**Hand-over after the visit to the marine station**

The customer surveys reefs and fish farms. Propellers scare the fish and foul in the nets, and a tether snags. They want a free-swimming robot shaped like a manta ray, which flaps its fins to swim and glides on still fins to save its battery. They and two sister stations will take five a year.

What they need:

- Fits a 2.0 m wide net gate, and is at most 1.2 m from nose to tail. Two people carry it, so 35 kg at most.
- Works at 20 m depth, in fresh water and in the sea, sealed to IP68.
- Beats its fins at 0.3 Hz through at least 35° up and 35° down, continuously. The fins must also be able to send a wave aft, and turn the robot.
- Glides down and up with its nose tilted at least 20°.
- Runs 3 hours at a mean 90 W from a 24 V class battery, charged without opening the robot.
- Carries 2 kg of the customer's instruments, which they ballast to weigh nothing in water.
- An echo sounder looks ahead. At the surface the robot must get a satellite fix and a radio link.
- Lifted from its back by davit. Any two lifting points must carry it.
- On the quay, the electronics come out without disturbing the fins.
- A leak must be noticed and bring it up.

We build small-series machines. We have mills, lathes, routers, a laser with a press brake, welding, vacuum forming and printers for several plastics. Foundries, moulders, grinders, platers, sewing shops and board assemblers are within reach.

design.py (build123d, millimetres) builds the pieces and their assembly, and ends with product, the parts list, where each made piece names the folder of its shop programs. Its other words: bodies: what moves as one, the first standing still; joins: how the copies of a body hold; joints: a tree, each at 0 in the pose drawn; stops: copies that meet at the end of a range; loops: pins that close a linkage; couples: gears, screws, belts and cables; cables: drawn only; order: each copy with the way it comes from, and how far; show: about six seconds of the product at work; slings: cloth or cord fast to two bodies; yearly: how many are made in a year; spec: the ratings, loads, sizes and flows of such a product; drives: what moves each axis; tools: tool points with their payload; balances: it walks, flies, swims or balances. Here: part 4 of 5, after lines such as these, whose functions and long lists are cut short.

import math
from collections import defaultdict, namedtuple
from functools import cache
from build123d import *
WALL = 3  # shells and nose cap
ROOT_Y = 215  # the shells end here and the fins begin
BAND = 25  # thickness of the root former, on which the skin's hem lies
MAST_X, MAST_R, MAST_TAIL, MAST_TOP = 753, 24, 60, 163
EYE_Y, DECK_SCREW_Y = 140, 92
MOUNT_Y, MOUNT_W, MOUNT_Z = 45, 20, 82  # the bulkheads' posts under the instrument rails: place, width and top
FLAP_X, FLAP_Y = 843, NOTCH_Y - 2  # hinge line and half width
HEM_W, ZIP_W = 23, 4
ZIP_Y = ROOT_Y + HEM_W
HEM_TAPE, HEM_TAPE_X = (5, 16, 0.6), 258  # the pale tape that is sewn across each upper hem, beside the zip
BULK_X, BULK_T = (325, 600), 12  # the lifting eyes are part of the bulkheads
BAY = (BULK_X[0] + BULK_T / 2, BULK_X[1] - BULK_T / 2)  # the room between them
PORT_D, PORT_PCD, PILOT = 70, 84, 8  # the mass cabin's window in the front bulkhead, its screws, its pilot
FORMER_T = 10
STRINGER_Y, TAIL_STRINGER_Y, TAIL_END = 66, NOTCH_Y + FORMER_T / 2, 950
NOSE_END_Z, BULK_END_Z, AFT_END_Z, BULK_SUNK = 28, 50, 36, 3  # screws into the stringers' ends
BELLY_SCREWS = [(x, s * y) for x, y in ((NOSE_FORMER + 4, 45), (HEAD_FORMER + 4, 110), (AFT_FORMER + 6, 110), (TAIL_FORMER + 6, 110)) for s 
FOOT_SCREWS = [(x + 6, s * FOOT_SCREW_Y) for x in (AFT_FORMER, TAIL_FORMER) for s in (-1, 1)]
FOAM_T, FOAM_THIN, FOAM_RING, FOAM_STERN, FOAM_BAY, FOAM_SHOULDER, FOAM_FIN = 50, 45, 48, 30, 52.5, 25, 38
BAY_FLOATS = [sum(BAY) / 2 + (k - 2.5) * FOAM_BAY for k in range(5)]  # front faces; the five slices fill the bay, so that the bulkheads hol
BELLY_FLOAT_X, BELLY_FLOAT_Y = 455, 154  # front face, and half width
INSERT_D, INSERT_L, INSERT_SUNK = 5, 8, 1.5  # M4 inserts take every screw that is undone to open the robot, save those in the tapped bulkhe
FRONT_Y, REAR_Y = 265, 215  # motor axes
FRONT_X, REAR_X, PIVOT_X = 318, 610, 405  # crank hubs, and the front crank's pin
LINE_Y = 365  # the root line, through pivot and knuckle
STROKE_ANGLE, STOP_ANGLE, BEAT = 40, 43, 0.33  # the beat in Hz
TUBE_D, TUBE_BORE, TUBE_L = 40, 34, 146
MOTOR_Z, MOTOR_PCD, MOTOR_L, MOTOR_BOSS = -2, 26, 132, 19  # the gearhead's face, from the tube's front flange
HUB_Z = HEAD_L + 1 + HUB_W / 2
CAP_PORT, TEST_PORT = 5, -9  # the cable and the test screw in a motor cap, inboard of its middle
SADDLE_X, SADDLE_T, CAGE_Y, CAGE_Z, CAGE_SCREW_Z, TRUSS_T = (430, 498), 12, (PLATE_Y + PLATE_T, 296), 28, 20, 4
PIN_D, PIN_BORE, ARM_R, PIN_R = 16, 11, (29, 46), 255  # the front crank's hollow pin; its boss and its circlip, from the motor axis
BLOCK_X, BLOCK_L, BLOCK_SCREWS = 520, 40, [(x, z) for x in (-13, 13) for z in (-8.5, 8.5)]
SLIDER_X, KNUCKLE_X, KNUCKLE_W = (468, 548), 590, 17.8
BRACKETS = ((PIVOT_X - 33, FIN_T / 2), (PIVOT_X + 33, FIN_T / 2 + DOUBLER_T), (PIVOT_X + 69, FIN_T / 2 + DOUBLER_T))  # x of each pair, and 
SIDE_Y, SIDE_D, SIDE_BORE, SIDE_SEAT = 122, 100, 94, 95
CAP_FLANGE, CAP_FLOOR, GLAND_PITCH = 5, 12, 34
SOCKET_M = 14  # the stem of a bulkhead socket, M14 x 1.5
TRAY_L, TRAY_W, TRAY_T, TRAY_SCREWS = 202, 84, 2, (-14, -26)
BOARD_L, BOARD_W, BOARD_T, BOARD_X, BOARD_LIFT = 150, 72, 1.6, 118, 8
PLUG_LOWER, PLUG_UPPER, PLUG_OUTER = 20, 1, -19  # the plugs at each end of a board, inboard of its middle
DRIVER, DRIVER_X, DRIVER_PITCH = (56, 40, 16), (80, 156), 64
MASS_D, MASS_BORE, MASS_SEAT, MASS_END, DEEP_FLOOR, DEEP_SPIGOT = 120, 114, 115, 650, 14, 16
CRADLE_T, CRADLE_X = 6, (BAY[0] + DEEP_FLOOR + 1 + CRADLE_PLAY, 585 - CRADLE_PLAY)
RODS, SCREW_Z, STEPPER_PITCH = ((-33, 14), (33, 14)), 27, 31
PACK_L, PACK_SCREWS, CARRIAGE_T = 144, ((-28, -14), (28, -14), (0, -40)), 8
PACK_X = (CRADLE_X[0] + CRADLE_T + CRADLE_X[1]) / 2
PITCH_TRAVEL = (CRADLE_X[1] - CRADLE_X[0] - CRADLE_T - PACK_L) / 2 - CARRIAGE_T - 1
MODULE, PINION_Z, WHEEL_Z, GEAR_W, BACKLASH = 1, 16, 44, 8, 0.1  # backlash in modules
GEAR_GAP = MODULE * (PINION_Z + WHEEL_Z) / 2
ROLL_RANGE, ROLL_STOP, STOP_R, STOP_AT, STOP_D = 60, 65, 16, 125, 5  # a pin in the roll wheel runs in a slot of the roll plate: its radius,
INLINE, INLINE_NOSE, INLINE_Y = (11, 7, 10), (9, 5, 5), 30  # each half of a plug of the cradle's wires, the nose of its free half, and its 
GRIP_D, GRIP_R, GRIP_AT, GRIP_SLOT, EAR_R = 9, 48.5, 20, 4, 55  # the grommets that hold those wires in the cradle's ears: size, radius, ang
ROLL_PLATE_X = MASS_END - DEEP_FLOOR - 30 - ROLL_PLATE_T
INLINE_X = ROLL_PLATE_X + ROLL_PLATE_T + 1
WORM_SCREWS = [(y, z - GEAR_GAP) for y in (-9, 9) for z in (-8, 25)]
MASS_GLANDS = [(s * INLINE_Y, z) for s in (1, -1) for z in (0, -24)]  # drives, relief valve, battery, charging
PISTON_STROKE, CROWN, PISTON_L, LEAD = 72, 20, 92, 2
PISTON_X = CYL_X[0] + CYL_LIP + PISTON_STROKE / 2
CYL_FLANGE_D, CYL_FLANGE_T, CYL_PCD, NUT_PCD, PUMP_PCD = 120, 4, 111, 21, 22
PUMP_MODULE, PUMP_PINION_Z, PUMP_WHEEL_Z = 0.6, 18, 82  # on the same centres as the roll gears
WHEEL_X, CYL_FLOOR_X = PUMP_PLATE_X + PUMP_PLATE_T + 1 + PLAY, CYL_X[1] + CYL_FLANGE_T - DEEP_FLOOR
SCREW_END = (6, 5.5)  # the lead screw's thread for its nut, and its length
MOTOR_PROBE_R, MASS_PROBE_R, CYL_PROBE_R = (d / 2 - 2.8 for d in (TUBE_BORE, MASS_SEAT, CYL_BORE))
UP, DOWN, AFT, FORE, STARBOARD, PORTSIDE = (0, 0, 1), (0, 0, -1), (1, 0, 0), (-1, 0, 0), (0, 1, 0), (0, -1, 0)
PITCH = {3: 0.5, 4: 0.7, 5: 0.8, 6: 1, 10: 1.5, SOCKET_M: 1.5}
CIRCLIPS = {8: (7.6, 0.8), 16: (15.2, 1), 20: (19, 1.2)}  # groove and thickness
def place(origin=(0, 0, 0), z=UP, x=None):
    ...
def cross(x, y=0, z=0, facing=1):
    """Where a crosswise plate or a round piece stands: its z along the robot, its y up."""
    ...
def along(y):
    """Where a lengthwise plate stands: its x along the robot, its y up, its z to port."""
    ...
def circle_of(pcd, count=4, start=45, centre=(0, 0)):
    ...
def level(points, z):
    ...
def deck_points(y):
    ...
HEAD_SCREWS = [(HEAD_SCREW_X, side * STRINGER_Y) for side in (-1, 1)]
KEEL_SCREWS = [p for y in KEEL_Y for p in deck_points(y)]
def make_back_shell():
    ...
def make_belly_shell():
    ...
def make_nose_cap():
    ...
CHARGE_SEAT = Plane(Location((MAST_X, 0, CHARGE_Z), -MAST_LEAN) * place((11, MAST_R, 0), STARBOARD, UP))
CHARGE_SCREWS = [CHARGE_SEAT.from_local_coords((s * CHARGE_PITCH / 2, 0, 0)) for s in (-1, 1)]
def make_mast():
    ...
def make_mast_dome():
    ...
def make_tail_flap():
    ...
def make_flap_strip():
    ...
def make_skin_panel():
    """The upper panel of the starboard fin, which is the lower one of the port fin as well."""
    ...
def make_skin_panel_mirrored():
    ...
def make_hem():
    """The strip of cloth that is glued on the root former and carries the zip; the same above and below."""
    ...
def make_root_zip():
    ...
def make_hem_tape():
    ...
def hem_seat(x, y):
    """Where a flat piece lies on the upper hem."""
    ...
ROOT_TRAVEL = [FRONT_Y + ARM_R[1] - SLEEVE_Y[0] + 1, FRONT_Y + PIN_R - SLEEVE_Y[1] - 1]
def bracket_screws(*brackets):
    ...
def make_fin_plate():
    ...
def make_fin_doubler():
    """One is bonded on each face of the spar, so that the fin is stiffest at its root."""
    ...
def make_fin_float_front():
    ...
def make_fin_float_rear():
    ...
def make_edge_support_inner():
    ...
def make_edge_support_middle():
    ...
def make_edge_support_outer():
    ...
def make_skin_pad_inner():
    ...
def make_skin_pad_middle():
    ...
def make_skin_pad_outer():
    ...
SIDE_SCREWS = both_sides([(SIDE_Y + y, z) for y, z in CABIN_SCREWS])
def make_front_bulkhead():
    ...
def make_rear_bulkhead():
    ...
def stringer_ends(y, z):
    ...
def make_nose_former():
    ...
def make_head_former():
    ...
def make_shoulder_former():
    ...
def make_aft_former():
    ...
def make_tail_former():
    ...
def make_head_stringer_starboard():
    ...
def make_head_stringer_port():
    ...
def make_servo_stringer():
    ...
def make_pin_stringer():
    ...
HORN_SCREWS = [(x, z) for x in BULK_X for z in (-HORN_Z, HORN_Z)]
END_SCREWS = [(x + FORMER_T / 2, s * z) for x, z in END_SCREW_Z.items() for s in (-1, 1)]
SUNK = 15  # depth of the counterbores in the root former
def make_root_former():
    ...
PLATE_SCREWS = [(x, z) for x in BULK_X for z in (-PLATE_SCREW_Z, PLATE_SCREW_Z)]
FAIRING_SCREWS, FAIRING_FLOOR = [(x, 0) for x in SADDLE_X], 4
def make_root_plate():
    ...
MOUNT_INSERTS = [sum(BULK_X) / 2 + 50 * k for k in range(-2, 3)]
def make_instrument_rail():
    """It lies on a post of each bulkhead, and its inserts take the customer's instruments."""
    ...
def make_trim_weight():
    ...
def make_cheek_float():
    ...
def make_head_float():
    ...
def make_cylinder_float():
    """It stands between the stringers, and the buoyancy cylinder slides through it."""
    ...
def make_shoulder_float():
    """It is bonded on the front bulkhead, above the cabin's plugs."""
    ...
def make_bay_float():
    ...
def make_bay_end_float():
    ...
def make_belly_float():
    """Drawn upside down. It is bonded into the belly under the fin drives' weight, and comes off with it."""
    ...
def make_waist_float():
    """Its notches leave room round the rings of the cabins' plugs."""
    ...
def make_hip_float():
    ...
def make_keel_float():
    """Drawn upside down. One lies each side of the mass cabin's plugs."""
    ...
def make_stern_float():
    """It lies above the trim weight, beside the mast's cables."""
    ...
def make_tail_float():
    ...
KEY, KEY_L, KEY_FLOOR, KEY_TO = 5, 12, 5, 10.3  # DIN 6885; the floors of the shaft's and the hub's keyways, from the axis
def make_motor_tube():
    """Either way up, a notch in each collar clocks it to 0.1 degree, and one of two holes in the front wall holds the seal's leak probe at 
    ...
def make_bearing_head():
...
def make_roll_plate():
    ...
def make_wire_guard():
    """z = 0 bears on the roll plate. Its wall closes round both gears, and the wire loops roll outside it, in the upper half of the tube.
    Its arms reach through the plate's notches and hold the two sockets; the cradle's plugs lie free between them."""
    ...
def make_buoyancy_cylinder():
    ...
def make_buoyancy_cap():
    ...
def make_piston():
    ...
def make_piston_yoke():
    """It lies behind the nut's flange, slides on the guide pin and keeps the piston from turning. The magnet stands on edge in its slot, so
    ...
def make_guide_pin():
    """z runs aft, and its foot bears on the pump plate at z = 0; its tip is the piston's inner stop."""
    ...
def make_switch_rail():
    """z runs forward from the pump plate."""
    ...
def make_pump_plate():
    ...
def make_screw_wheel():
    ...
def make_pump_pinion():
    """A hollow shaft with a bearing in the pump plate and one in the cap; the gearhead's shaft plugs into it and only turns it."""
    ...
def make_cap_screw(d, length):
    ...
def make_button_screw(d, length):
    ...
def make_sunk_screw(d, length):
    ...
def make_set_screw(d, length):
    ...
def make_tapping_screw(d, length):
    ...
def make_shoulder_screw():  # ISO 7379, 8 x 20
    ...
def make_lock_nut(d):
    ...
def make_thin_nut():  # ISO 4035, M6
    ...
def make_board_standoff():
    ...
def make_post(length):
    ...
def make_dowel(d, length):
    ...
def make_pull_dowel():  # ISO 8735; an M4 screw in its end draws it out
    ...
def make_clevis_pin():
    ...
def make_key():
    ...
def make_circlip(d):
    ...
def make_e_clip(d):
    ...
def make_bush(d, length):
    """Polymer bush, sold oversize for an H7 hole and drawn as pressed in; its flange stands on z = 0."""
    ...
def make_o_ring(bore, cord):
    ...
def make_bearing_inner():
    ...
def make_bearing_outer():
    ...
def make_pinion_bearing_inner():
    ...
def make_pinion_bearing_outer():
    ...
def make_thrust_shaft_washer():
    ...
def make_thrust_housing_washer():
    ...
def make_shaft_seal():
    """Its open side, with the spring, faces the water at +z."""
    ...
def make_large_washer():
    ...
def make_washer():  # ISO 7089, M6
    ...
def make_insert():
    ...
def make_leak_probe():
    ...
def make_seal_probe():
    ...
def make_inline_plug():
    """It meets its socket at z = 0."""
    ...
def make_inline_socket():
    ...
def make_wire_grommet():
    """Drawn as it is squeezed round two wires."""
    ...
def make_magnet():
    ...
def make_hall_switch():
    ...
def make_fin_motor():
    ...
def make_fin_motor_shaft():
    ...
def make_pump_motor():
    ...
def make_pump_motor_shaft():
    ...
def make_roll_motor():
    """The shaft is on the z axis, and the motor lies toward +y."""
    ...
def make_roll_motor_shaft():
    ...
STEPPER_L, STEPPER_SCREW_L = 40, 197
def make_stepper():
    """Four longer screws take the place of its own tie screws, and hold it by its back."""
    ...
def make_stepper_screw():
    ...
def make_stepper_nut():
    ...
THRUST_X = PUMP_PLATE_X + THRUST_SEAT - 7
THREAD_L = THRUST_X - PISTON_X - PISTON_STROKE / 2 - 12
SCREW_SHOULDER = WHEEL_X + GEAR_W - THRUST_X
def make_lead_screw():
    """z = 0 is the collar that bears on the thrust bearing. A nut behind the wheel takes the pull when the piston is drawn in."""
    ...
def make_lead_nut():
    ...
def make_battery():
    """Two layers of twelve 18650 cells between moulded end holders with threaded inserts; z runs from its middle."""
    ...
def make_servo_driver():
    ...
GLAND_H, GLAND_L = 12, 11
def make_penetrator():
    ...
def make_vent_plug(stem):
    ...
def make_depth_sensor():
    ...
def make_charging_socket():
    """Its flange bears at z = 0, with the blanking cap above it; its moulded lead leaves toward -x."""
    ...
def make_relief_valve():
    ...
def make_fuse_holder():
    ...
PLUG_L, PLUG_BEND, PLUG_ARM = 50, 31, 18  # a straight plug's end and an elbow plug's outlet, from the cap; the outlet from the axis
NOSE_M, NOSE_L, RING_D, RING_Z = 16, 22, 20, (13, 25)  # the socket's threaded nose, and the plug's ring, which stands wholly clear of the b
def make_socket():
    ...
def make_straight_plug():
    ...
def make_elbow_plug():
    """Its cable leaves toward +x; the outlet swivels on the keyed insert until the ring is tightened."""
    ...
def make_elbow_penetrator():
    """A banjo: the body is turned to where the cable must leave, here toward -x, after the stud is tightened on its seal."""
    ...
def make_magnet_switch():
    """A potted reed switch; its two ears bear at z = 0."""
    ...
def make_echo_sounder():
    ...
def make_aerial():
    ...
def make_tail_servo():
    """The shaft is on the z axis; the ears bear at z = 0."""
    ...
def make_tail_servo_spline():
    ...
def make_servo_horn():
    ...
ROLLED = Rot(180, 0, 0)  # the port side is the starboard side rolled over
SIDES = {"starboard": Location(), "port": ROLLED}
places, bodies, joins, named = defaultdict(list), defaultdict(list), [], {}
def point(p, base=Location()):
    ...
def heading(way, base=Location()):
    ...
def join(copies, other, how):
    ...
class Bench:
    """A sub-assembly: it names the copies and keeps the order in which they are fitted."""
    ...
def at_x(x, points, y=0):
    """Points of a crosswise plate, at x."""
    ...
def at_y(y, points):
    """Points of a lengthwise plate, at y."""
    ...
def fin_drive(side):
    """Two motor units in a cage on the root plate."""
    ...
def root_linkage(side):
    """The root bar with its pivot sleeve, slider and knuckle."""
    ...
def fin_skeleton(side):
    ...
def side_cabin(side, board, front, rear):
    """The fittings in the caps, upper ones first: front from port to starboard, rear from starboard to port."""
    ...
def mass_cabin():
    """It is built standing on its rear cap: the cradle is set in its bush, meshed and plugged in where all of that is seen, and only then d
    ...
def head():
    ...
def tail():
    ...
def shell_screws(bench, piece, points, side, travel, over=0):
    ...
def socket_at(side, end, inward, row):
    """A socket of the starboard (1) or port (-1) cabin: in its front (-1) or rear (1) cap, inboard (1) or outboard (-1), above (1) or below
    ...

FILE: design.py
# Each plug and its socket. Plugs of different poles don't mate, and where a cap has two of twelve poles, neither cable reaches the other's socket.
PLUGS = [("Elbow plug", 1, -1, 1, 1), ("Straight plug", 1, 1, 1, 1), ("Power plug", 1, 1, 1, -1), ("Mast plug", -1, 1, 1, 1), ("Signal plug", -1, 1, 1, -1),
         *((piece, side, *socket) for side in (1, -1) for piece, *socket in (("Elbow plug", -1, -1, -1), ("Elbow plug", 1, -1, -1), ("Signal plug", -1, 1, -1), ("Link plug", 1, -1, 1)))]

def robot():
    main, face = Bench("robot"), BULK_X[0] - BULK_T / 2
    bulk = main.fit("Front bulkhead", cross(face))
    join(main.fit("Shoulder float", [cross(face - FOAM_SHOULDER * (s > 0), facing=s) for s in (-1, 1)], FORE, 10), bulk, "glue")
    main.take(mass_cabin(), AFT, 15)
    main.screws("Cap screw M4x18", at_x(face, circle_of(PORT_PCD)), FORE, 30)
    main.fit("Rear bulkhead", cross(BAY[1]), AFT, 80)
    main.take(side_cabin("starboard", "Power board", ("Cabin socket", "Cabin vent", "Signal socket", "Cabin socket"), ("Link socket", "Cabin socket", "Cabin socket", "Power socket")), DOWN, 130)
    main.take(side_cabin("port", "Control board", ("Cabin vent", "Depth sensor", "Cabin socket", "Signal socket"), ("Mast socket", "Link socket", "Signal socket", "Cabin socket")), DOWN, 130)
    main.screws("Cap screw M4x18", at_x(face, SIDE_SCREWS), FORE)
    main.screws("Cap screw M4x18", at_x(BAY[1] + BULK_T, SIDE_SCREWS), AFT)
    for piece, side, end, inward, row in PLUGS:
        main.fit(piece, place(socket_at(side, end, inward, row), (end, 0, 0), (0, -side * inward, 0)), (end, 0, 0), 15)
    main.fit("Power plug", cross(MASS_END, *MASS_GLANDS[3]), AFT, 15)
    main.take(head(), FORE, 40)
    main.screws("Tapping screw 3.5x22", at_x(BAY[0] - BULK_SUNK, stringer_ends(STRINGER_Y, BULK_END_Z)), AFT)
    flanks = {side: Bench(side, base) for side, base in SIDES.items()}
    for side, flank in flanks.items():
        flank.steps = main.steps
        flank.take(fin_drive(side), STARBOARD, 60)
        flank.screws("Cap screw M5x16", at_y(CAGE_Y[0], PLATE_SCREWS), STARBOARD, 120)
        named[side, "former"] = flank.fit("Root former", along(ROOT_Y + BAND), STARBOARD, 250)
        flank.screws("Cap screw M4x20", at_y(ROOT_Y + BAND - SUNK, HORN_SCREWS), STARBOARD, 40)
    main.take(tail(), AFT, 260)
    for side, flank in flanks.items():
        flank.screws("Cap screw M4x18", at_y(ROOT_Y + BAND - SUNK, END_SCREWS), STARBOARD, 45)
        flank.fit("Cage fairing", Location(), STARBOARD, 80)
        flank.screws("Button screw M4x16", at_y(CAGE_Y[1] + TRUSS_T + FAIRING_FLOOR, FAIRING_SCREWS), STARBOARD, 30)
        flank.take(root_linkage(side), STARBOARD, 190)
        named[side, "pin clip"] = flank.fit("Circlip 16", place((PIVOT_X, FRONT_Y + PIN_R, 0), STARBOARD, AFT), STARBOARD, 10, f"{side} front crank")
        flank.screws("Shoulder screw", [(REAR_X, REAR_Y + REAR_ARM + 20, 0)], STARBOARD, 60, f"{side} rear crank")
        flank.take(fin_skeleton(side), STARBOARD, 230)
        for pairs, piece in ((BRACKETS[:1], "Button screw M4x16"), (BRACKETS[1:], "Button screw M4x20")):
            z = pairs[0][1] + 3
            flank.screws(piece, level(bracket_screws(*pairs), z), UP, 40, f"{side} fin")
            flank.fit("Lock nut M4", [place(p, DOWN, AFT) for p in level(bracket_screws(*pairs), -z)], DOWN, 25, f"{side} fin")
    block = Bench("bay floats")  # one block between the bulkheads, which the back holds down on the cabins; it lifts out, and bares the screws of the mass cabin's front cap
    slices = [block.fit("Bay float" if x < BAY_FLOATS[-1] else "Bay end float", cross(x), AFT, 10) for x in BAY_FLOATS]
    for a, b in zip(slices, slices[1:]):
        join(a, b, "glue")
    main.take(block, UP, 80)
    for (side, flank), (top, bottom) in zip(flanks.items(), (("Upper", "Lower"), ("Lower", "Upper"))):
        middle = Pos(0, ROOT_Y + HEM_W / 2, 0)
        hems = [flank.fit(f"{top} hem", middle, UP, 60), flank.fit(f"{bottom} hem", middle * ROLLED, DOWN, 60)]
        join(hems, named[side, "former"], "glue")
        skin = Bench(f"{side} skin", flank.base, f"{side} fin")
        named[side, "skin"] = [skin.fit(f"{top} skin {side}"), skin.fit(f"{bottom} skin {side}", ROLLED, DOWN, 10)]
        join(*named[side, "skin"], "sew")
        flank.take(skin, STARBOARD, 700)
        join(hems, main.fit("Root zip", along((ZIP_Y if side == "starboard" else -ZIP_Y) + ZIP_W / 2), in_place="threaded"), "sew")
        tape = hem_seat(HEM_TAPE_X, (ZIP_Y - ZIP_W / 2 - HEM_TAPE[1] / 2) * (1 if side == "starboard" else -1))
        join(main.fit("Hem tape", tape, UP, 10), hems[top == "Lower"], "sew")
    belly = Bench("belly", ROLLED)
    shell = belly.fit("Belly shell")
    join(belly.fit("Belly float", cross(BELLY_FLOAT_X), DOWN, 80), shell, "glue")
    main.take(belly, DOWN, 100)
    shell_screws(main, "Button screw M4x12", KEEL_SCREWS + BELLY_SCREWS, -1, 20)
    main.fit("Back shell", Location(), UP, 100)
    shell_screws(main, "Button screw M4x12", deck_points(DECK_SCREW_Y) + HEAD_SCREWS, 1, 20)
    for side, y in (("port", -MOUNT_Y), ("starboard", MOUNT_Y)):
        rail, top = Bench(f"{side} instrument rail"), MOUNT_Z + FORMER_T
        rail.inserts(rail.fit("Instrument rail", Pos(0, y, MOUNT_Z)), [place((x, y, top)) for x in MOUNT_INSERTS])
        main.take(rail, UP, 20)
        main.screws("Button screw M4x20", [(x, y, top) for x in BULK_X], UP)
    mast = Bench("mast")
    dome = mast.fit("Mast dome", Pos(MAST_X, 0, MAST_TOP))
    join(mast.fit("Aerial", Pos(MAST_X, 0, MAST_TOP), DOWN, 20), dome, "glue")
    join(dome, mast.fit("Mast", Location(), DOWN, 20), "glue")
    mast.fit("Charging socket", CHARGE_SEAT.location, tuple(CHARGE_SEAT.z_dir), 25)
    mast.screws("Tapping screw 3.5x9.5", [tuple(p + 2 * CHARGE_SEAT.z_dir) for p in CHARGE_SCREWS], tuple(CHARGE_SEAT.z_dir), 25)
    main.take(mast, UP, 50)
    shell_screws(main, "Foot screw", FOOT_SCREWS, 1, 22, WALL)
    return main.steps


def copies(piece, shape):
    return [at * shape for at in places[piece]]


order = robot()

if __name__ == "__main__":
    assembly = Compound(children=[
        *copies("Front bulkhead", make_front_bulkhead()),  # Front bulkhead
        *copies("Battery", make_battery()),  # Battery
        *copies("Carriage front", make_carriage_front()),  # Carriage front
        *copies("Stepper nut", make_stepper_nut()),  # Stepper nut
        *copies("Carriage rear", make_carriage_rear()),  # Carriage rear
        *copies("Magnet", make_magnet()),  # Magnet
        *copies("Cradle rear", make_cradle_rear()),  # Cradle rear
        *copies("Hall switch", make_hall_switch()),  # Hall switch
        *copies("Stepper", make_stepper()),  # Stepper
        *copies("Stepper screw", make_stepper_screw()),  # Stepper screw
        *copies("Guide rod", make_guide_rod()),  # Guide rod
        *copies("Roll wheel", make_roll_wheel()),  # Roll wheel
        *copies("Cradle front", make_cradle_front()),  # Cradle front
        *copies("Cradle pin", make_cradle_pin()),  # Cradle pin
        *copies("Wire grommet", make_wire_grommet()),  # Wire grommet
        *copies("Roll plate", make_roll_plate()),  # Roll plate
        *copies("Roll motor", make_roll_motor()),  # Roll motor
        *copies("Roll motor shaft", make_roll_motor_shaft()),  # Roll motor shaft
        *copies("Pinion", make_pinion()),  # Pinion
        *copies("Wire guard", make_wire_guard()),  # Wire guard
        *copies("Battery socket", make_inline_socket()),  # Battery socket
        *copies("Stepper socket", make_inline_socket()),  # Stepper socket
        *copies("Battery plug", make_inline_plug()),  # Battery plug
        *copies("Stepper plug", make_inline_plug()),  # Stepper plug
        *copies("Mass rear cap", make_mass_rear_cap()),  # Mass rear cap
        *copies("Charging socket", make_charging_socket()),  # Charging socket
        *copies("Penetrator", make_penetrator()),  # Penetrator
        *copies("Vent plug", make_vent_plug(10)),  # Vent plug
        *copies("Cabin vent", make_vent_plug(SOCKET_M)),  # Cabin vent
        *copies("Relief valve", make_relief_valve()),  # Relief valve
        *copies("Leak probe", make_leak_probe()),  # Leak probe
        *copies("Seal probe", make_seal_probe()),  # Seal probe
        *copies("Power socket", make_socket()),  # Power socket
        *copies("Power plug", make_straight_plug()),  # Power plug
        *copies("Fuse holder", make_fuse_holder()),  # Fuse holder
        *copies("Mass front cap", make_mass_front_cap()),  # Mass front cap
        *copies("Mass tube", make_mass_tube()),  # Mass tube
        *copies("Rear bulkhead", make_rear_bulkhead()),  # Rear bulkhead
        *copies("Cabin cap", make_cabin_cap()),  # Cabin cap
        *copies("Cabin socket", make_socket()),  # Cabin socket
        *copies("Link socket", make_socket()),  # Link socket
        *copies("Mast socket", make_socket()),  # Mast socket
        *copies("Signal socket", make_socket()),  # Signal socket
        *copies("Tray", make_tray()),  # Tray
        *copies("Tray ring", make_tray_ring()),  # Tray ring
        *copies("Servo driver", make_servo_driver()),  # Servo driver
        *copies("Board standoff", make_board_standoff()),  # Board standoff
        *copies("Power board", make_power_board()),  # Power board
        *copies("Cabin tube", make_cabin_tube()),  # Cabin tube
        *copies("Depth sensor", make_depth_sensor()),  # Depth sensor
        *copies("Control board", make_control_board()),  # Control board
        *copies("Elbow plug", make_elbow_plug()),  # Elbow plug
        *copies("Straight plug", make_straight_plug()),  # Straight plug
        *copies("Link plug", make_straight_plug()),  # Link plug
        *copies("Mast plug", make_straight_plug()),  # Mast plug
        *copies("Signal plug", make_straight_plug()),  # Signal plug
        *copies("Shoulder former", make_shoulder_former()),  # Shoulder former
        *copies("Trim weight", make_trim_weight()),  # Trim weight
        *copies("Head float", make_head_float()),  # Head float
        *copies("Large washer", make_large_washer()),  # Large washer
        *copies("Cheek float", make_cheek_float()),  # Cheek float
        *copies("Shoulder float", make_shoulder_float()),  # Shoulder float
        *copies("Head stringer starboard", make_head_stringer_starboard()),  # Head stringer starboard
        *copies("Head stringer port", make_head_stringer_port()),  # Head stringer port
        *copies("Head former", make_head_former()),  # Head former
        *copies("Magnet switch", make_magnet_switch()),  # Magnet switch
        *copies("Cylinder float", make_cylinder_float()),  # Cylinder float
        *copies("Nose former", make_nose_former()),  # Nose former
        *copies("Piston", make_piston()),  # Piston
        *copies("Piston yoke", make_piston_yoke()),  # Piston yoke
        *copies("Lead nut", make_lead_nut()),  # Lead nut
        *copies("Pump plate", make_pump_plate()),  # Pump plate
        *copies("Pump motor", make_pump_motor()),  # Pump motor
        *copies("Pump motor shaft", make_pump_motor_shaft()),  # Pump motor shaft
        *copies("Guide pin", make_guide_pin()),  # Guide pin
        *copies("Switch rail", make_switch_rail()),  # Switch rail
        *copies("Thrust housing washer", make_thrust_housing_washer()),  # Thrust housing washer
        *copies("Thrust shaft washer", make_thrust_shaft_washer()),  # Thrust shaft washer
        *copies("Lead screw", make_lead_screw()),  # Lead screw
        *copies("Screw wheel", make_screw_wheel()),  # Screw wheel
        *copies("Pump pinion", make_pump_pinion()),  # Pump pinion
        *copies("Pinion bearing outer ring", make_pinion_bearing_outer()),  # Pinion bearing outer ring
        *copies("Pinion bearing inner ring", make_pinion_bearing_inner()),  # Pinion bearing inner ring
        *copies("Buoyancy cap", make_buoyancy_cap()),  # Buoyancy cap
        *copies("Elbow penetrator", make_elbow_penetrator()),  # Elbow penetrator
        *copies("Buoyancy cylinder", make_buoyancy_cylinder()),  # Buoyancy cylinder
        *copies("Nose cap", make_nose_cap()),  # Nose cap
        *copies("Echo sounder", make_echo_sounder()),  # Echo sounder
        *copies("Root plate", make_root_plate()),  # Root plate
        *copies("Cage saddle", make_cage_saddle()),  # Cage saddle
        *copies("Cage truss", make_cage_truss()),  # Cage truss
        *copies("Motor tube", make_motor_tube()),  # Motor tube
        *copies("Fin motor", make_fin_motor()),  # Fin motor
        *copies("Fin motor shaft", make_fin_motor_shaft()),  # Fin motor shaft
        *copies("Bearing head", make_bearing_head()),  # Bearing head
        *copies("Bearing outer ring", make_bearing_outer()),  # Bearing outer ring
        *copies("Bearing inner ring", make_bearing_inner()),  # Bearing inner ring
        *copies("Output shaft", make_output_shaft()),  # Output shaft
        *copies("Shaft jaw", make_shaft_jaw()),  # Shaft jaw
        *copies("Shaft seal", make_shaft_seal()),  # Shaft seal
        *copies("Motor cap", make_motor_cap()),  # Motor cap
        *copies("Rear crank", make_rear_crank()),  # Rear crank
        *copies("Front crank", make_front_crank()),  # Front crank
        *copies("Crank pin", make_crank_pin()),  # Crank pin
        *copies("Saddle cap", make_saddle_cap()),  # Saddle cap
        *copies("Cage fairing", make_cage_fairing()),  # Cage fairing
        *copies("Root former", make_root_former()),  # Root former
        *copies("Aft former", make_aft_former()),  # Aft former
        *copies("Pin stringer", make_pin_stringer()),  # Pin stringer
        *copies("Servo stringer", make_servo_stringer()),  # Servo stringer
        *copies("Hip float", make_hip_float()),  # Hip float
        *copies("Keel float", make_keel_float()),  # Keel float
        *copies("Waist float", make_waist_float()),  # Waist float
        *copies("Tail former", make_tail_former()),  # Tail former
        *copies("Tail float", make_tail_float()),  # Tail float
        *copies("Stern float", make_stern_float()),  # Stern float
        *copies("Tail flap", make_tail_flap()),  # Tail flap
        *copies("Flap strip", make_flap_strip()),  # Flap strip
        *copies("Servo horn", make_servo_horn()),  # Servo horn
        *copies("Tail servo", make_tail_servo()),  # Tail servo
        *copies("Tail servo spline", make_tail_servo_spline()),  # Tail servo spline
        *copies("Root bar", make_root_bar()),  # Root bar
        *copies("Pivot sleeve", make_pivot_sleeve()),  # Pivot sleeve
        *copies("Plate bracket", make_plate_bracket()),  # Plate bracket
        *copies("Slider block", make_slider_block()),  # Slider block
        *copies("Slider rod", make_slider_rod()),  # Slider rod
        *copies("Knuckle", make_knuckle()),  # Knuckle
        *copies("Fin plate", make_fin_plate()),  # Fin plate
        *copies("Fin doubler", make_fin_doubler()),  # Fin doubler
        *copies("Fin float front", make_fin_float_front()),  # Fin float front
        *copies("Fin float rear", make_fin_float_rear()),  # Fin float rear
        *copies("Edge support inner", make_edge_support_inner()),  # Edge support inner
        *copies("Edge support middle", make_edge_support_middle()),  # Edge support middle
        *copies("Edge support outer", make_edge_support_outer()),  # Edge support outer
        *copies("Skin pad inner", make_skin_pad_inner()),  # Skin pad inner
        *copies("Skin pad middle", make_skin_pad_middle()),  # Skin pad middle
        *copies("Skin pad outer", make_skin_pad_outer()),  # Skin pad outer
        *copies("Bay float", make_bay_float()),  # Bay float
        *copies("Bay end float", make_bay_end_float()),  # Bay end float
        *copies("Upper hem", make_hem()),  # Upper hem
        *copies("Lower hem", make_hem()),  # Lower hem
        *copies("Upper skin starboard", make_skin_panel()),  # Upper skin starboard
        *copies("Lower skin starboard", make_skin_panel_mirrored()),  # Lower skin starboard
        *copies("Root zip", make_root_zip()),  # Root zip
        *copies("Hem tape", make_hem_tape()),  # Hem tape
        *copies("Lower skin port", make_skin_panel()),  # Lower skin port
        *copies("Upper skin port", make_skin_panel_mirrored()),  # Upper skin port
        *copies("Belly shell", make_belly_shell()),  # Belly shell
        *copies("Belly float", make_belly_float()),  # Belly float
        *copies("Back shell", make_back_shell()),  # Back shell
        *copies("Instrument rail", make_instrument_rail()),  # Instrument rail
        *copies("Mast dome", make_mast_dome()),  # Mast dome
        *copies("Aerial", make_aerial()),  # Aerial
        *copies("Mast", make_mast()),  # Mast
        *copies("Bush 5x5", make_bush(5, 5)),  # Bush 5x5
        *copies("Bush 6x10", make_bush(6, 10)),  # Bush 6x10
        *copies("Bush 8x5.5", make_bush(8, 5.5)),  # Bush 8x5.5
        *copies("Bush 8x7.5", make_bush(8, 7.5)),  # Bush 8x7.5
        *copies("Bush 16x17", make_bush(16, 17)),  # Bush 16x17
        *copies("Button screw M3x10", make_button_screw(3, 10)),  # Button screw M3x10
        *copies("Button screw M4x12", make_button_screw(4, 12)),  # Button screw M4x12
        *copies("Button screw M4x16", make_button_screw(4, 16)),  # Button screw M4x16
        *copies("Button screw M4x20", make_button_screw(4, 20)),  # Button screw M4x20
        *copies("Cap screw M3x10", make_cap_screw(3, 10)),  # Cap screw M3x10
        *copies("Cap screw M3x12", make_cap_screw(3, 12)),  # Cap screw M3x12
        *copies("Cap screw M3x16", make_cap_screw(3, 16)),  # Cap screw M3x16
        *copies("Cap screw M3x5", make_cap_screw(3, 5)),  # Cap screw M3x5
        *copies("Cap screw M3x6", make_cap_screw(3, 6)),  # Cap screw M3x6
        *copies("Cap screw M3x8", make_cap_screw(3, 8)),  # Cap screw M3x8
        *copies("Cap screw M4x12", make_cap_screw(4, 12)),  # Cap screw M4x12
        *copies("Cap screw M4x18", make_cap_screw(4, 18)),  # Cap screw M4x18
        *copies("Cap screw M4x20", make_cap_screw(4, 20)),  # Cap screw M4x20
        *copies("Cap screw M4x55", make_cap_screw(4, 55)),  # Cap screw M4x55
        *copies("Cap screw M4x60", make_cap_screw(4, 60)),  # Cap screw M4x60
        *copies("Cap screw M4x8", make_cap_screw(4, 8)),  # Cap screw M4x8
        *copies("Cap screw M5x10", make_cap_screw(5, 10)),  # Cap screw M5x10
        *copies("Cap screw M5x16", make_cap_screw(5, 16)),  # Cap screw M5x16
        *copies("Cap screw M5x25", make_cap_screw(5, 25)),  # Cap screw M5x25
        *copies("Cap screw M5x40", make_cap_screw(5, 40)),  # Cap screw M5x40
        *copies("Circlip 8", make_circlip(8)),  # Circlip 8
        *copies("Circlip 16", make_circlip(16)),  # Circlip 16
        *copies("Circlip 20", make_circlip(20)),  # Circlip 20
        *copies("Clevis pin", make_clevis_pin()),  # Clevis pin
        *copies("Dowel 4x20", make_dowel(4, 20)),  # Dowel 4x20
        *copies("Dowel 5x14", make_dowel(5, 14)),  # Dowel 5x14
        *copies("Dowel 8x20", make_dowel(8, 20)),  # Dowel 8x20
        *copies("E-clip 4", make_e_clip(4)),  # E-clip 4
        *copies("Foot screw", make_button_screw(4, 16)),  # Foot screw
        *copies("Insert M4", make_insert()),  # Insert M4
        *copies("Jaw screw M4x14", make_cap_screw(4, 14)),  # Jaw screw M4x14
        *copies("Key", make_key()),  # Key
        *copies("Lock nut M3", make_lock_nut(3)),  # Lock nut M3
        *copies("Lock nut M4", make_lock_nut(4)),  # Lock nut M4
        *copies("O-ring 112x2", make_o_ring(112, 2)),  # O-ring 112x2
        *copies("O-ring 31x2", make_o_ring(31, 2)),  # O-ring 31x2
        *copies("O-ring 35x2", make_o_ring(35, 2)),  # O-ring 35x2
        *copies("O-ring 85x3", make_o_ring(85, 3)),  # O-ring 85x3
        *copies("O-ring 87x2", make_o_ring(87, 2)),  # O-ring 87x2
        *copies("O-ring 92x2", make_o_ring(92, 2)),  # O-ring 92x2
        *copies("Post 16", make_post(16)),  # Post 16
        *copies("Post 30", make_post(30)),  # Post 30
        *copies("Pull dowel", make_pull_dowel()),  # Pull dowel
        *copies("Set screw M4x6", make_set_screw(4, 6)),  # Set screw M4x6
        *copies("Shoulder screw", make_shoulder_screw()),  # Shoulder screw
        *copies("Sunk screw M3x10", make_sunk_screw(3, 10)),  # Sunk screw M3x10
        *copies("Sunk screw M3x12", make_sunk_screw(3, 12)),  # Sunk screw M3x12
        *copies("Sunk screw M3x16", make_sunk_screw(3, 16)),  # Sunk screw M3x16
        *copies("Sunk screw M3x45", make_sunk_screw(3, 45)),  # Sunk screw M3x45
        *copies("Sunk screw M4x12", make_sunk_screw(4, 12)),  # Sunk screw M4x12
        *copies("Tapping screw 2.9x9.5", make_tapping_screw(2.9, 9.5)),  # Tapping screw 2.9x9.5
        *copies("Tapping screw 2.9x13", make_tapping_screw(2.9, 13)),  # Tapping screw 2.9x13
        *copies("Tapping screw 2.9x16", make_tapping_screw(2.9, 16)),  # Tapping screw 2.9x16
        *copies("Tapping screw 3.5x13", make_tapping_screw(3.5, 13)),  # Tapping screw 3.5x13
        *copies("Tapping screw 3.5x22", make_tapping_screw(3.5, 22)),  # Tapping screw 3.5x22
        *copies("Tapping screw 3.5x25", make_tapping_screw(3.5, 25)),  # Tapping screw 3.5x25
        *copies("Tapping screw 3.5x9.5", make_tapping_screw(3.5, 9.5)),  # Tapping screw 3.5x9.5
        *copies("Test screw M4x10", make_cap_screw(4, 10)),  # Test screw M4x10
        *copies("Thin nut M6", make_thin_nut()),  # Thin nut M6
        *copies("Washer M6", make_washer()),  # Washer M6
    ])


def made(folder, material, finish, **more):
    return {"folder": folder, "material": material, "finish": finish, **more}


def bought(name, material, finish, grams=None, threads=()):
    return {"bought": name, "material": material, "finish": finish, **({"grams": grams} if grams else {}), **({"threads": list(threads)} if threads else {})}


def thread(male, d, start, end, pitch=None):
    return {"male": male, "d": d, "pitch": pitch or PITCH[d], "from": list(start), "to": list(end)}


def tapped(d, points, z, depth):
    return [thread(False, d, (x, y, z), (x, y, z + depth)) for x, y in points]


def lead(d, *stops, finish="black rubber"):
    """A cable through (point, direction) or (body, point, direction)."""
    return {"d": d, "finish": finish, "through": [[stop[0] if len(stop) == 3 else "frame", point(stop[-2]), heading(Vector(stop[-1]).normalized())] for stop in stops]}


ALUMINIUM, STAINLESS = "aluminium 6061-T6", "stainless steel 316"
FIN_MOTOR = "brushless gear motor 30 mm, 24 V, 60 W, four-stage high-torque planetary head 32 mm 280:1, 8 N m, 12 N m peak, shaft 8 x 29 with flat, Hall sensors and multi-turn absolute encoder"
PUMP_MOTOR = "planetary gear motor 28 mm, 24 V, 0.47 A, 60 rpm, 0.6 N m, open-collector encoder"
ROLL_MOTOR = "worm gear motor 24 V, 0.15 A, 7.5 rpm, 1 N m, 46 x 32, shaft 6 mm, open-collector encoder"
STEPPER = "lead screw stepper motor 17 x 40, Tr8 x 2, ordered 197 long, 1.2 A"
LEAD_SCREW = "lead screw Tr10 x 2 with machined end and bronze flange nut"
TAIL_SERVO = "underwater servo, standard size, 100 m depth rating, 6 V, 3.2 N m"
THRUST = "thrust ball bearing F8-19M, 8 x 19 x 7"
GLAND_THREAD = [thread(True, 10, (0, 0, 0), (0, 0, -GLAND_L))]
STEM_THREAD = [thread(True, SOCKET_M, (0, 0, 0), (0, 0, -GLAND_L))]
NOSE_THREAD, RING_THREAD = ([thread(male, NOSE_M, (0, 0, RING_Z[0]), (0, 0, NOSE_L), 1)] for male in (True, False))
# The cabins' connectors are of the kind sold for small underwater vehicles: mated dry, and sealed by one O-ring round all their poles.
MATES = {"Cabin": "12 poles, 3 A", "Link": "8 poles, 3 A", "Mast": "6 poles, 3 A", "Signal": "4 poles, 5 A", "Power": "3 poles, 25 A, shrouded contacts"}
PLUG_KINDS = {"Elbow": "Cabin", "Straight": "Cabin", "Link": "Link", "Mast": "Mast", "Signal": "Signal", "Power": "Power"}
STANDARDS = {"Cap screw": "ISO4762", "Button screw": "ISO7380", "Sunk screw": "ISO10642", "Set screw": "ISO4026", "Tapping screw": "TAPPING", "Dowel": "ISO2338", "Lock nut": "ISO10511", "Thin nut": "ISO4035", "Washer": "ISO7089"}

pieces = {
    "Back shell": made("back_shell", "ASA", "#f5d000 paint"),
    "Belly shell": made("belly_shell", "ASA", "#f5d000 paint"),
    "Nose cap": made("nose_cap", "PA12", "black paint"),
    "Mast": made("mast", "PA12", "black paint"),
    "Mast dome": made("mast_dome", "resin", "#f4e4e0 plastic"),
    "Tail flap": made("tail_flap", "PA12", "black paint"),
    "Upper skin starboard": made("skin_panel", "fabric", "#1e2128 fabric"),
    "Lower skin port": made("skin_panel", "fabric", "#f0f0f0 fabric"),
    "Upper skin port": made("skin_panel_mirrored", "fabric", "#1e2128 fabric"),
    "Lower skin starboard": made("skin_panel_mirrored", "fabric", "#f0f0f0 fabric"),
    "Upper hem": made("hem", "fabric", "#121316 fabric"),
    "Lower hem": made("hem", "fabric", "#f0f0f0 fabric"),
    "Fin plate": made("fin_plate", "phenolic laminate", "#2a2a2a plastic"),
    "Fin doubler": made("fin_doubler", "phenolic laminate", "#2a2a2a plastic"),
    **{f"{kind} {size}": made(f"{kind} {size}".lower().replace(" ", "_"), "PA12", "dark grey plastic") for kind in ("Edge support", "Skin pad") for size in ("inner", "middle", "outer")},
    **{name: made(name.lower().replace(" ", "_"), material, finish) for material, finish, names in (
        ("PP", "black plastic", ("Nose former", "Head former", "Shoulder former", "Aft former", "Tail former", "Head stringer starboard", "Head stringer port", "Servo stringer", "Pin stringer", "Instrument rail")),
        ("ABS", "black plastic", ("Root former",)),
        ("foam", "#e08a3c foam", ("Cheek float", "Head float", "Cylinder float", "Shoulder float", "Bay float", "Bay end float", "Belly float", "Waist float", "Hip float", "Keel float", "Stern float", "Tail float",
                                  "Fin float front", "Fin float rear")),
        (ALUMINIUM, "anodised aluminium", ("Front bulkhead", "Rear bulkhead", "Root plate", "Cage saddle", "Saddle cap", "Cage truss", "Motor tube", "Bearing head", "Motor cap", "Front crank", "Rear crank",
                                           "Root bar", "Pivot sleeve", "Knuckle", "Cabin tube", "Cabin cap", "Mass tube", "Mass front cap", "Mass rear cap", "Buoyancy cylinder", "Buoyancy cap")),
        (ALUMINIUM, "aluminium", ("Cradle front", "Cradle rear", "Roll plate", "Pump plate")),
        ("aluminium 6063-T6", "anodised aluminium", ("Plate bracket", "Flap strip")),
        ("aluminium 5052-H32", "aluminium", ("Tray",)),
        (STAINLESS, "stainless steel", ("Crank pin", "Slider rod", "Guide rod", "Guide pin", "Cradle pin", "Trim weight")),
        (STAINLESS, "chrome", ("Output shaft",)),
        ("brass C360", "brass", ("Carriage front", "Carriage rear", "Roll wheel", "Screw wheel", "Piston yoke")),
        ("steel C45", "steel", ("Pinion", "Pump pinion", "Shaft jaw")),
        ("acetal (POM)", "white plastic", ("Piston", "Slider block")),
        ("PA12", "dark grey plastic", ("Switch rail", "Wire guard", "Tray ring", "Cage fairing")),
        ("FR4", "green", ("Power board", "Control board"))) for name in names},
    **{name: bought(f"{standard} {name.split()[-1]}", STAINLESS, "stainless steel") for name in places for kind, standard in STANDARDS.items() if name.startswith(kind)},
    **{name: bought(f"ORING {name.split()[-1]}", "rubber NBR", "black rubber") for name in places if name.startswith("O-ring")},
    **{f"Bush {d}x{length}": bought(f"flanged plain bush {d} x {d + 2} x {length}, plastic", "acetal (POM)", "#e8e0c0 plastic") for d, length in ((5, 5), (6, 10), (8, 5.5), (8, 7.5))},
    **{f"Circlip {d}": bought(f"shaft circlip DIN 471 {d} x {thick:g}, stainless", "stainless spring steel 301", "stainless steel") | {"flexible": True} for d, (_, thick) in CIRCLIPS.items()},
    **{f"Post {length}": bought(f"hexagon standoff M4 x {length}, male-female", "brass C360", "brass", threads=[thread(True, 4, (0, 0, 0), (0, 0, -6)), *tapped(4, [(0, 0)], length, -9)]) for length in (16, 30)},
    "Bush 16x17": bought("flanged plain bush 16 x 18 x 17, PTFE-filled plastic for use under water", "PTFE", "dark grey plastic"),
    "Foot screw": bought("ISO7380 M4x16", STAINLESS, "blackened steel"),
    "Jaw screw M4x14": {"bought": "ISO4762 M4x14"},  # grade 12.9
    "Test screw M4x10": bought("sealing screw M4 x 10 with O-ring under its head, stainless", STAINLESS, "stainless steel", threads=[thread(True, 4, (0, 0, 0), (0, 0, -10))]),
    "Insert M4": {"bought": f"INSERT M4x{INSERT_L}"},
    "Board standoff": bought("hexagon standoff M3 x 8, female-female", "brass C360", "brass", threads=tapped(3, [(0, 0)], 0, BOARD_LIFT)),
    "Shoulder screw": bought("shoulder screw 8 x 20, M6, ISO 7379, stainless", STAINLESS, "stainless steel", threads=[thread(True, 6, (0, 0, -20), (0, 0, -31))]),
    "Key": bought(f"parallel key DIN 6885 A {KEY} x {KEY} x {KEY_L}, stainless", STAINLESS, "stainless steel"),
    "Large washer": bought("large washer ISO 7093 M4, stainless", STAINLESS, "stainless steel"),
    "Pull dowel": bought("pull dowel ISO 8735 6 x 28, stainless", STAINLESS, "stainless steel"),
    "Clevis pin": bought("grooved clevis pin 5 x 23, stainless", STAINLESS, "stainless steel"),
    "E-clip 4": bought("DIN6799 4", "stainless spring steel 301", "stainless steel"),
    "Magnet": {"bought": "MAGNET 6x3"},
    "Bearing inner ring": {"bought": "BEARING 6804"},
    "Bearing outer ring": {"bought": "BEARING 6804"},
    **{f"Pinion bearing {ring} ring": bought("ball bearing MR128-2RS, 8 x 12 x 3.5", "bearing steel 100Cr6", "steel") for ring in ("inner", "outer")},
    "Thrust shaft washer": bought(THRUST, "bearing steel 100Cr6", "steel", 5),
    "Thrust housing washer": bought(THRUST, "bearing steel 100Cr6", "steel", 3),
    "Shaft seal": bought("rotary shaft seal 20 x 35 x 7, pressure type 10 bar, FKM, stainless spring", "rubber FKM", "black rubber", 9),
    "Root zip": bought("nylon coil zip, 4 mm, 1500 long, with pull", "PA6", "#8a8e94 plastic", 12) | {"flexible": True},
    "Hem tape": bought("woven nylon tape, 5 wide, cut 16 long", "fabric", "#8a8e94 fabric"),
    "Penetrator": bought("cable penetrator M10 for 6 mm cable, with seals", ALUMINIUM, "#b02020 anodised aluminium", 8, GLAND_THREAD),
    "Elbow penetrator": bought("swivel elbow cable penetrator M10 for 6 mm cable, with seals", ALUMINIUM, "#b02020 anodised aluminium", 12, GLAND_THREAD),
    "Vent plug": bought("vacuum test and vent plug M10, with seals", ALUMINIUM, "#2050b0 anodised aluminium", 9, GLAND_THREAD),
    "Cabin vent": bought("vacuum test and vent plug M14 x 1.5, with seals", ALUMINIUM, "#2050b0 anodised aluminium", 13, STEM_THREAD),
    "Relief valve": bought("pressure relief valve M10, opens at 0.7 bar, with vacuum test port and seals", ALUMINIUM, "#2050b0 anodised aluminium", 12, GLAND_THREAD),
    "Leak probe": bought("leak probe with sponge tip and two leads, self-adhesive", "PA6", "white plastic", 0.3),
    "Seal probe": bought("leak probe 5 x 8, potted, with sponge tip and two leads", "PA6", "white plastic", 0.3),
    "Wire grommet": bought("split rubber grommet for a 9 mm hole, for two 3 mm wires", "rubber NBR", "black rubber"),
    "Charging socket": bought("wet-mate flange socket, 2 poles, 5 A, with moulded lead and blanking cap", "PA6", "black plastic", 14),
    "Battery plug": bought("keyed plug XT30, shrouded half, 2 poles, 30 A", "PA6", "yellow plastic", 1.5),
    "Battery socket": bought("keyed socket XT30, 2 poles, 30 A", "PA6", "yellow plastic", 1.5),
    "Stepper plug": bought("keyed wire-to-wire plug, 8 poles, 2 mm pitch, 3 A", "PA6", "white plastic", 1),
    "Stepper socket": bought("keyed wire-to-wire socket, 8 poles, 2 mm pitch, 3 A", "PA6", "white plastic", 1),
    **{f"{kind} socket": bought(f"dry-mate underwater bulkhead socket M14 x 1.5, {poles}, 600 m depth rating, with seal", STAINLESS, "stainless steel", 30, STEM_THREAD + NOSE_THREAD) for kind, poles in MATES.items()},
    **{f"{name} plug": bought(f"moulded dry-mate underwater plug, {'right-angle' if name == 'Elbow' else 'straight'}, {MATES[kind]}, with locking ring", "PA6", "black plastic", 13, RING_THREAD)
       for name, kind in PLUG_KINDS.items()},
    "Fuse holder": bought("potted self-resetting fuse 5 A with ideal diode, chassis mount", "PA6", "black plastic", 4),
    "Depth sensor": bought("bulkhead pressure sensor M14 x 1.5, 30 bar, I2C, 3.3 V", STAINLESS, "stainless steel", 26, STEM_THREAD),
    "Fin motor": bought(FIN_MOTOR, "steel", "grey zinc steel", 560, tapped(3, circle_of(MOTOR_PCD), 0, -7)),
    "Fin motor shaft": bought(FIN_MOTOR, "steel", "steel", 14),
    "Pump motor": bought(PUMP_MOTOR, "steel", "grey zinc steel", 190, tapped(3, circle_of(PUMP_PCD), 0, -5)),
    "Pump motor shaft": bought(PUMP_MOTOR, "steel", "steel", 5),
    "Roll motor": bought(ROLL_MOTOR, "zinc", "grey zinc steel", 165, tapped(3, [(y, z + GEAR_GAP) for y, z in WORM_SCREWS], 0, -5)),
    "Roll motor shaft": bought(ROLL_MOTOR, "steel", "steel", 5),
    "Stepper": bought(STEPPER, "steel", "black paint", 270, tapped(3, circle_of(STEPPER_PITCH * math.sqrt(2)), -8, 8)),
    "Stepper screw": bought(STEPPER, "stainless steel 304", "steel", 68, [thread(True, 8, (0, 0, 3), (0, 0, STEPPER_SCREW_L), LEAD)]),
    "Stepper nut": bought(STEPPER, "brass", "brass", 14, [thread(False, 8, (0, 0, -10), (0, 0, 5), LEAD)]),
    "Lead screw": bought(LEAD_SCREW, "stainless steel 304", "steel", 55, [thread(True, 10, (0, 0, -2), (0, 0, -THREAD_L), LEAD), thread(True, SCREW_END[0], (0, 0, SCREW_SHOULDER), (0, 0, SCREW_SHOULDER + SCREW_END[1]))]),

    "Lead nut": bought(LEAD_SCREW, "phosphor bronze", "bronze", 34, [thread(False, 10, (0, 0, -16), (0, 0, 6), LEAD)]),
    "Tail servo": bought(TAIL_SERVO, ALUMINIUM, "black anodised aluminium", 76),
    "Tail servo spline": bought(TAIL_SERVO, "stainless steel 304", "steel", 4),
    "Servo horn": bought("servo horn, disc 22, 25 splines", ALUMINIUM, "aluminium", 3),
    "Battery": bought("lithium-ion pack 6S4P, 22.2 V, 14 Ah, 25 A, with protection board, thermistor and 30 A fuse", "PVC", "#2858b8 plastic", 1260, tapped(4, PACK_SCREWS, -PACK_L / 2, 5) + tapped(4, PACK_SCREWS, PACK_L / 2, -5)),
    "Servo driver": bought("brushless servo driver 24 V, 5 A, 10 A peak, CAN, with settable current limits and a switch input", ALUMINIUM, "black anodised aluminium", 55, tapped(3, [(s * DRIVER_PITCH / 2, 0) for s in (-1, 1)], 0, -4)),
    "Hall switch": bought("Hall switch 5 V, potted, 5 x 5", "PA6", "black plastic", 1),
    "Magnet switch": bought("latching reed switch 30 V 0.5 A, potted, with two screw ears", "PA6", "#d0501c plastic", 9),
    "Echo sounder": bought("echo sounder 36 mm, 5 V, serial, 100 m depth rating", "PA6", "black plastic", 60),
    "Aerial": bought("satellite receiver, compass and radio modem with aerials and beacon, potted, 5 V", "PA6", "#c03028 plastic", 35),
}

joints, loops, drives, stops = [], [], [], []
for side, base in SIDES.items():
    hinge = lambda name, on, moves, at, axis, **more: {"name": f"{side} {name}", "type": "hinge", "on": on, "moves": f"{side} {moves}", "at": point(at, base), "axis": heading(axis, base), **more}
    lifting = AFT if side == "starboard" else FORE  # a positive angle raises either fin
    joints += [
        hinge("front crank", "frame", "front crank", (FRONT_X, FRONT_Y, 0), lifting, range=[-STROKE_ANGLE, STROKE_ANGLE]),
        hinge("rear crank", "frame", "rear crank", (REAR_X, REAR_Y, 0), lifting, range=[-STROKE_ANGLE, STROKE_ANGLE]),
        hinge("root", f"{side} front crank", "fin", (PIVOT_X, LINE_Y, 0), STARBOARD, type="turn-slide", range=ROOT_TRAVEL),
        hinge("slider", f"{side} fin", "slider", (BLOCK_X, LINE_Y, 0), AFT, type="turn-slide", range=[BLOCK_X + BLOCK_L / 2 - SLIDER_X[1], BLOCK_X - BLOCK_L / 2 - SLIDER_X[0]]),
        hinge("knuckle", f"{side} slider", "knuckle", (KNUCKLE_X, LINE_Y, 0), UP, range=[-20, 20])]
    loops += [{"between": [f"{side} knuckle", f"{side} rear crank"], "at": point((REAR_X, LINE_Y + bush, 0), base), "axis": heading(STARBOARD, base)} for bush in (-6, 6)]
    # 60 W give 64 mN m at 7000 rpm and 2.5 A, which 280:1 and 60% make 10.7 N m. The head bears 8, and 12 at the peak, so each driver holds its motor to 1.9 A rms and 2.8 A peak,
    # and lets go of a crank that is held 5 degrees off its course. With a drag factor of 2 the water asks of the front crank 8.5 N m peak and 6 rms at 40 degrees and 0.33 Hz.
    # The controller keeps to that load: 30 degrees at 0.43 Hz, and 18 at 0.6 Hz.
    drives += [{"joint": f"{side} {end} crank", "by": named[side, end], "rated": 8, "peak": 12, "speed": 150} for end in ("front", "rear")]
joints += [
    {"name": "buoyancy", "type": "slide", "on": "frame", "moves": "piston", "at": point((PISTON_X, 0, 0)), "axis": heading(AFT), "range": [-PISTON_STROKE / 2, PISTON_STROKE / 2]},
    {"name": "lead screw", "type": "hinge", "on": "frame", "moves": "lead screw", "at": point((THRUST_X, 0, 0)), "axis": heading(AFT)},
    {"name": "pump pinion", "type": "hinge", "on": "frame", "moves": "pump pinion", "at": point((WHEEL_X, 0, -GEAR_GAP)), "axis": heading(AFT)},
    {"name": "roll", "type": "hinge", "on": "frame", "moves": "cradle", "at": point((CRADLE_X[1], 0, 0)), "axis": heading(AFT), "range": [-ROLL_RANGE, ROLL_RANGE]},
    {"name": "roll pinion", "type": "hinge", "on": "frame", "moves": "roll pinion", "at": point((ROLL_PLATE_X, 0, -GEAR_GAP)), "axis": heading(AFT)},
    {"name": "pitch", "type": "slide", "on": "cradle", "moves": "carriage", "at": point((PACK_X, 0, 0)), "axis": heading(AFT), "range": [-PITCH_TRAVEL, PITCH_TRAVEL]},
    {"name": "pitch screw", "type": "hinge", "on": "cradle", "moves": "pitch screw", "at": point((CRADLE_X[1] - STEPPER_L, 0, SCREW_Z)), "axis": heading(AFT)},
    {"name": "tail", "type": "hinge", "on": "frame", "moves": "flap", "at": point((FLAP_X, 0, 0)), "axis": heading(STARBOARD), "range": [-25, 25]}]
drives += [
    # 0.6 N m x 4.56 x 95% through a 2 mm lead, 25% efficient from rest; 20 m of water and the O-rings ask 1550 N, and the peak pumps out at 35 m
    {"joint": "buoyancy", "by": named["pump"], "rated": 2000, "peak": 2500, "speed": 0.44},
    {"joint": "roll", "by": named["roll"], "rated": 2.6, "peak": 5, "speed": 16},
    {"joint": "pitch", "by": named["stepper"], "rated": 120, "peak": 140, "speed": 10},
    {"joint": "tail", "by": named["tail"], "rated": 1.2, "peak": 3.2, "speed": 300}]
stops += [
    {"joint": "buoyancy", "at": -PISTON_STROKE / 2, "between": ["Piston-1", "Buoyancy cylinder-1"]},
    {"joint": "buoyancy", "at": PISTON_STROKE / 2, "between": ["Piston-1", "Guide pin-1"]},
    *({"joint": "pitch", "at": s * PITCH_TRAVEL, "between": [named["carriage", s], named["cradle", s]]} for s in (-1, 1))]
couples = [
    {"follows": "lead screw", "drive": "buoyancy", "ratio": -360 / LEAD, "between": ["Lead screw-1", "Lead nut-1"], "unit": True},
    {"follows": "pump pinion", "drive": "lead screw", "ratio": -PUMP_WHEEL_Z / PUMP_PINION_Z, "between": [named["pump pinion"], "Screw wheel-1"]},
    {"follows": "roll pinion", "drive": "roll", "ratio": -WHEEL_Z / PINION_Z, "between": [named["roll pinion"], named["roll wheel"]]},
    {"follows": "pitch screw", "drive": "pitch", "ratio": -360 / LEAD, "between": [named["stepper"][1], named["stepper nut"]], "unit": True}]


def stroke(phase, swing=STROKE_ANGLE, lag=20):
    """Both fins at a phase of their beat; the rear cranks swing less, for equal lift, and lag behind."""
    rear = swing - math.degrees(math.asin((FRONT_Y - REAR_Y) * math.sin(math.radians(swing)) / (LINE_Y - REAR_Y)))
    angles = {"front": swing * math.sin(math.radians(phase)), "rear": rear * math.sin(math.radians(phase - lag))}
    return {f"{side} {end} crank": round(angle, 1) for side in SIDES for end, angle in angles.items()}


# Supply rails, none of them shown:
#   battery, 22.2 V (25.2 V full), 20 A: pack with its own fuse -> battery cable -> fuse F1 and main switch Q1 on the power board; the magnet key closes Q1 through the reed cable.
#   charging, 25.2 V, 4 A: socket on the mast -> charging cable -> self-resetting fuse and diode in the mass cabin -> pack. The diode keeps the socket dead, and the relief valve vents the cabin.
#   main, 22.2 V, 4 A: Q1 -> the power board's motor drivers, and through the link cable to the control board.
#   fins, 22.2 V, 8 A, 11 A peak: cut-off Q2 -> driver leads, and the link cable to port. Q2 opens on a leak, a low battery or a time-out, and the piston goes out; at too much depth the fins swim up as well.
#   5 V, 1 A and 3.3 V, 0.3 A: a converter and a regulator on each board, for logic, encoders and sensors. 6 V, 3 A: converter on the control board, for the tail servo.
# Loads and inputs:
#   four fin motors (limited to 1.9 A, 2.8 A peak) with Hall sensors and absolute encoders, which need no homing: one servo driver each, on the CAN bus; motor cables.
#   pump motor (0.47 A, limited to 0.58 A), its encoder and two end switches: driver U4 and the controller of the power board; buoyancy cable.
#   roll motor (0.15 A, limited to 0.3 A), its one-channel encoder and home switch: driver U5; pitch stepper (1.2 A) and its home switch: driver A1; mass cable.
#   tail servo: servo cable. Echo sounder: sounder cable. Depth sensor: its own lead. Aerials, beacon and compass, which is far from the motors' currents there: mast cable. All go to the control board.
#   leak probes: the two of each motor unit, behind its seal and on its cap, in parallel on its driver's switch input, those of the mass cabin and the buoyancy unit on the power board. A barometer on each board watches the side cabins.
# A stroke of the magnet key opens the latching reed switch, which stops every drive. No motor has a brake: the worm and the two screws lock themselves, and current holds the fins and the tail.
GLAND = GLAND_PITCH / 2
BOARD_ENDS = [BAY[0] + CAP_FLOOR + BOARD_X + s * BOARD_L / 2 for s in (-1, 1)]
PLUG_Z = BOARD_LIFT + BOARD_T + 4


def outside(side, end, inward, row):
    """Where a cable meets its straight plug on a side cabin."""
    x, y, z = socket_at(side, end, inward, row)
    return (x + end * PLUG_L, y, z), (-end, 0, 0)


def elbow(side, end, inward, row):
    """Where a cable meets its elbow plug, which points away from the cabin's middle."""
    x, y, z = socket_at(side, end, inward, row)
    return (x + end * PLUG_BEND, y - side * inward * PLUG_ARM, z), (0, side * inward, 0)


def inside(side, end, inward, row):
    """Where a socket's leads come out in the cabin."""
    x, y, z = socket_at(side, end, inward, row)
    return (x - end * GLAND_L, y, z), (-end, 0, 0)


def plug(side, end, inward):
    return (BOARD_ENDS[end > 0], side * (SIDE_Y - inward), PLUG_Z), (-end, 0, 0)


def flank(side, *stops):
    return [((x, side * y, z), (u, side * v, w)) for (x, y, z), (u, v, w) in stops]


def backward(*stops):
    return [(at, tuple(-v for v in way)) for at, way in stops[::-1]]


def service_loop(side, start, end, x, radius, sense):
    """A lead from a rear cap lies once round its cabin, so that it is plugged in while the cap is still 100 out of the tube."""
    angle = lambda stop: math.degrees(math.atan2(stop[0][2], side * stop[0][1] - SIDE_Y))
    first = angle(start) + sense * 70
    turn = 140 + (sense * (angle(end) - first) - 70 - 140) % 360
    count = round(turn / 50)
    at = lambda a, k: ((x - 5 * k / count, SIDE_Y + radius * math.cos(a), radius * math.sin(a)), (-0.03, -sense * math.sin(a), sense * math.cos(a)))
    return lead(4, start, *flank(side, *(at(math.radians(first + sense * turn * k / count), k) for k in range(count + 1))), end)


def probe_wires(*stops):
    return [lead(0.8, *(((x, y + k, z), way) for (x, y, z), way in stops), finish="yellow rubber") for k in (-0.5, 0.5)]


def side_cables(side):
    """The two motor cables of a fin, the wires of its leak probes, and the leads in its cabin."""
    rear, front = REAR_X - HUB_Z - TUBE_L, FRONT_X + HUB_Z + TUBE_L  # the tubes' ends
    motor, out = TUBE_L + MOTOR_Z - MOTOR_L, MOTOR_CAP_H + GLAND_H
    a, b = (BAY[0] + CAP_FLOOR + x for x in DRIVER_X)
    half, z = DRIVER[0] / 2, -TRAY_T - 10
    probes = [flank(side, ((x + s * 10.5, y - 2, 2 - MOTOR_PROBE_R), UP), ((x + s * 6, y - 3, -7), (-s, -0.2, 0.5)), ((x - s * 3, y - CAP_PORT, -2), (-s, 0, 0))) for x, y, s in ((rear, REAR_Y, 1), (front, FRONT_Y, -1))]
    gap = TUBE_BORE / 2 - 0.65  # the seal probe's wires lie between the gearhead and the tube
    seal_wires = [lead(0.6, *flank(side, ((x + s * TUBE_L, y + k, -gap), (-s, 0, 0)), ((x + s * 22, y + k, -gap), (-s, 0, 0)), ((x + s * 11.5, y + k, -MOTOR_PROBE_R - 1), (-s, 0, 0))), finish="yellow rubber")
                  for x, y, s in ((rear, REAR_Y, 1), (front, FRONT_Y, -1)) for k in (-0.35, 0.35)]
    return [
        lead(6, *flank(side, ((rear + motor, REAR_Y - CAP_PORT, 0), FORE), ((rear - out, REAR_Y - CAP_PORT, 0), FORE), ((324, 198, -13), (-1, -0.3, -0.3)), ((BAY[0] - PLUG_BEND, 175, -GLAND), PORTSIDE)), elbow(side, -1, -1, -1)),
        lead(6, *flank(side, ((front - motor, FRONT_Y - CAP_PORT, 0), AFT), ((front + out - 2, FRONT_Y - CAP_PORT, 0), AFT), ((589, 244, -12), (0, -4, -3)), ((588, 218, -26), (0, -1, -0.1)), ((603, 198, -27), (1, -0.3, 0)),
                       ((BAY[1] + PLUG_BEND + 1, 177, -21), (0, -1, 0.3))), elbow(side, 1, -1, -1)),
        *(wire for stops in probes for wire in probe_wires(*stops)), *seal_wires,
        lead(5, inside(side, -1, -1, -1), *flank(side, ((a - half, SIDE_Y + 4, z), AFT))),
        *(lead(5, inside(side, -1, 1, row), plug(side, -1, PLUG_UPPER if row > 0 else PLUG_LOWER)) for row in (-1, 1)),
        service_loop(side, inside(side, 1, -1, -1), flank(side, ((b + half, SIDE_Y + 4, z), FORE))[0], 561, 41, 1),
        service_loop(side, inside(side, 1, 1, 1), plug(side, 1, PLUG_UPPER), 566, 31, 1),
        service_loop(side, inside(side, 1, 1, -1), plug(side, 1, PLUG_LOWER), 566, 36, 1),
        service_loop(side, inside(side, 1, -1, 1), plug(side, 1, PLUG_OUTER), 560, 36, 1),
        lead(4, *backward(plug(side, -1, PLUG_OUTER)), *flank(side, ((370, SIDE_Y + 21, PLUG_Z), FORE), ((356, SIDE_Y + 23, 1), DOWN), ((370, SIDE_Y + 21, z), AFT), ((a - half, SIDE_Y + 15, z), AFT)), finish="red rubber"),
        lead(4, *flank(side, ((a + half, SIDE_Y + 15, z), AFT), ((b - half, SIDE_Y + 15, z), AFT)), finish="red rubber")]


def round_tube(side, x, radius, angle, sense=0):
    """A stop in the mass cabin, at an angle above the level, heading up (1) or down (-1) round the axis, or aft (0)."""
    c, s = side * math.cos(math.radians(angle)), math.sin(math.radians(angle))
    return (x, radius * c, radius * s), (0, -sense * side * s, sense * side * c) if sense else AFT


def inline(side, end, offset=0):
    """Where a wire meets the cradle's plug (0), or leaves the socket on the wire guard (1)."""
    return (INLINE_X + 2 * end * INLINE[2], side * (INLINE_Y + offset), 0), AFT


def gripped(side, gap):
    """Where one of two wires passes the grommet in the cradle's ear."""
    return "cradle", *round_tube(side, CRADLE_X[1] + 1, GRIP_R, GRIP_AT + math.degrees((1.5 - gap) / GRIP_R))


def roll_loop(side, gap, inset=0):
    """A loop of radius 12, whose length is fixed by the grommet and the plug, rolls between the wire guard and the tube as the cradle turns.
    From stop to stop its bend stays between 22 and 106 degrees above the level, opposite the pinion and clear of the other side's loop."""
    x, outer, inner = LOOP_X + gap, LOOP_R[0] - inset, LOOP_R[1] + inset
    return [*(("cradle", *round_tube(side, x, outer, angle, 1)) for angle in (GRIP_AT + 14, LOOP_BEND)), *(round_tube(side, x, inner, angle, -1) for angle in (LOOP_BEND, 22)), inline(side, 0, gap - 1.5)]
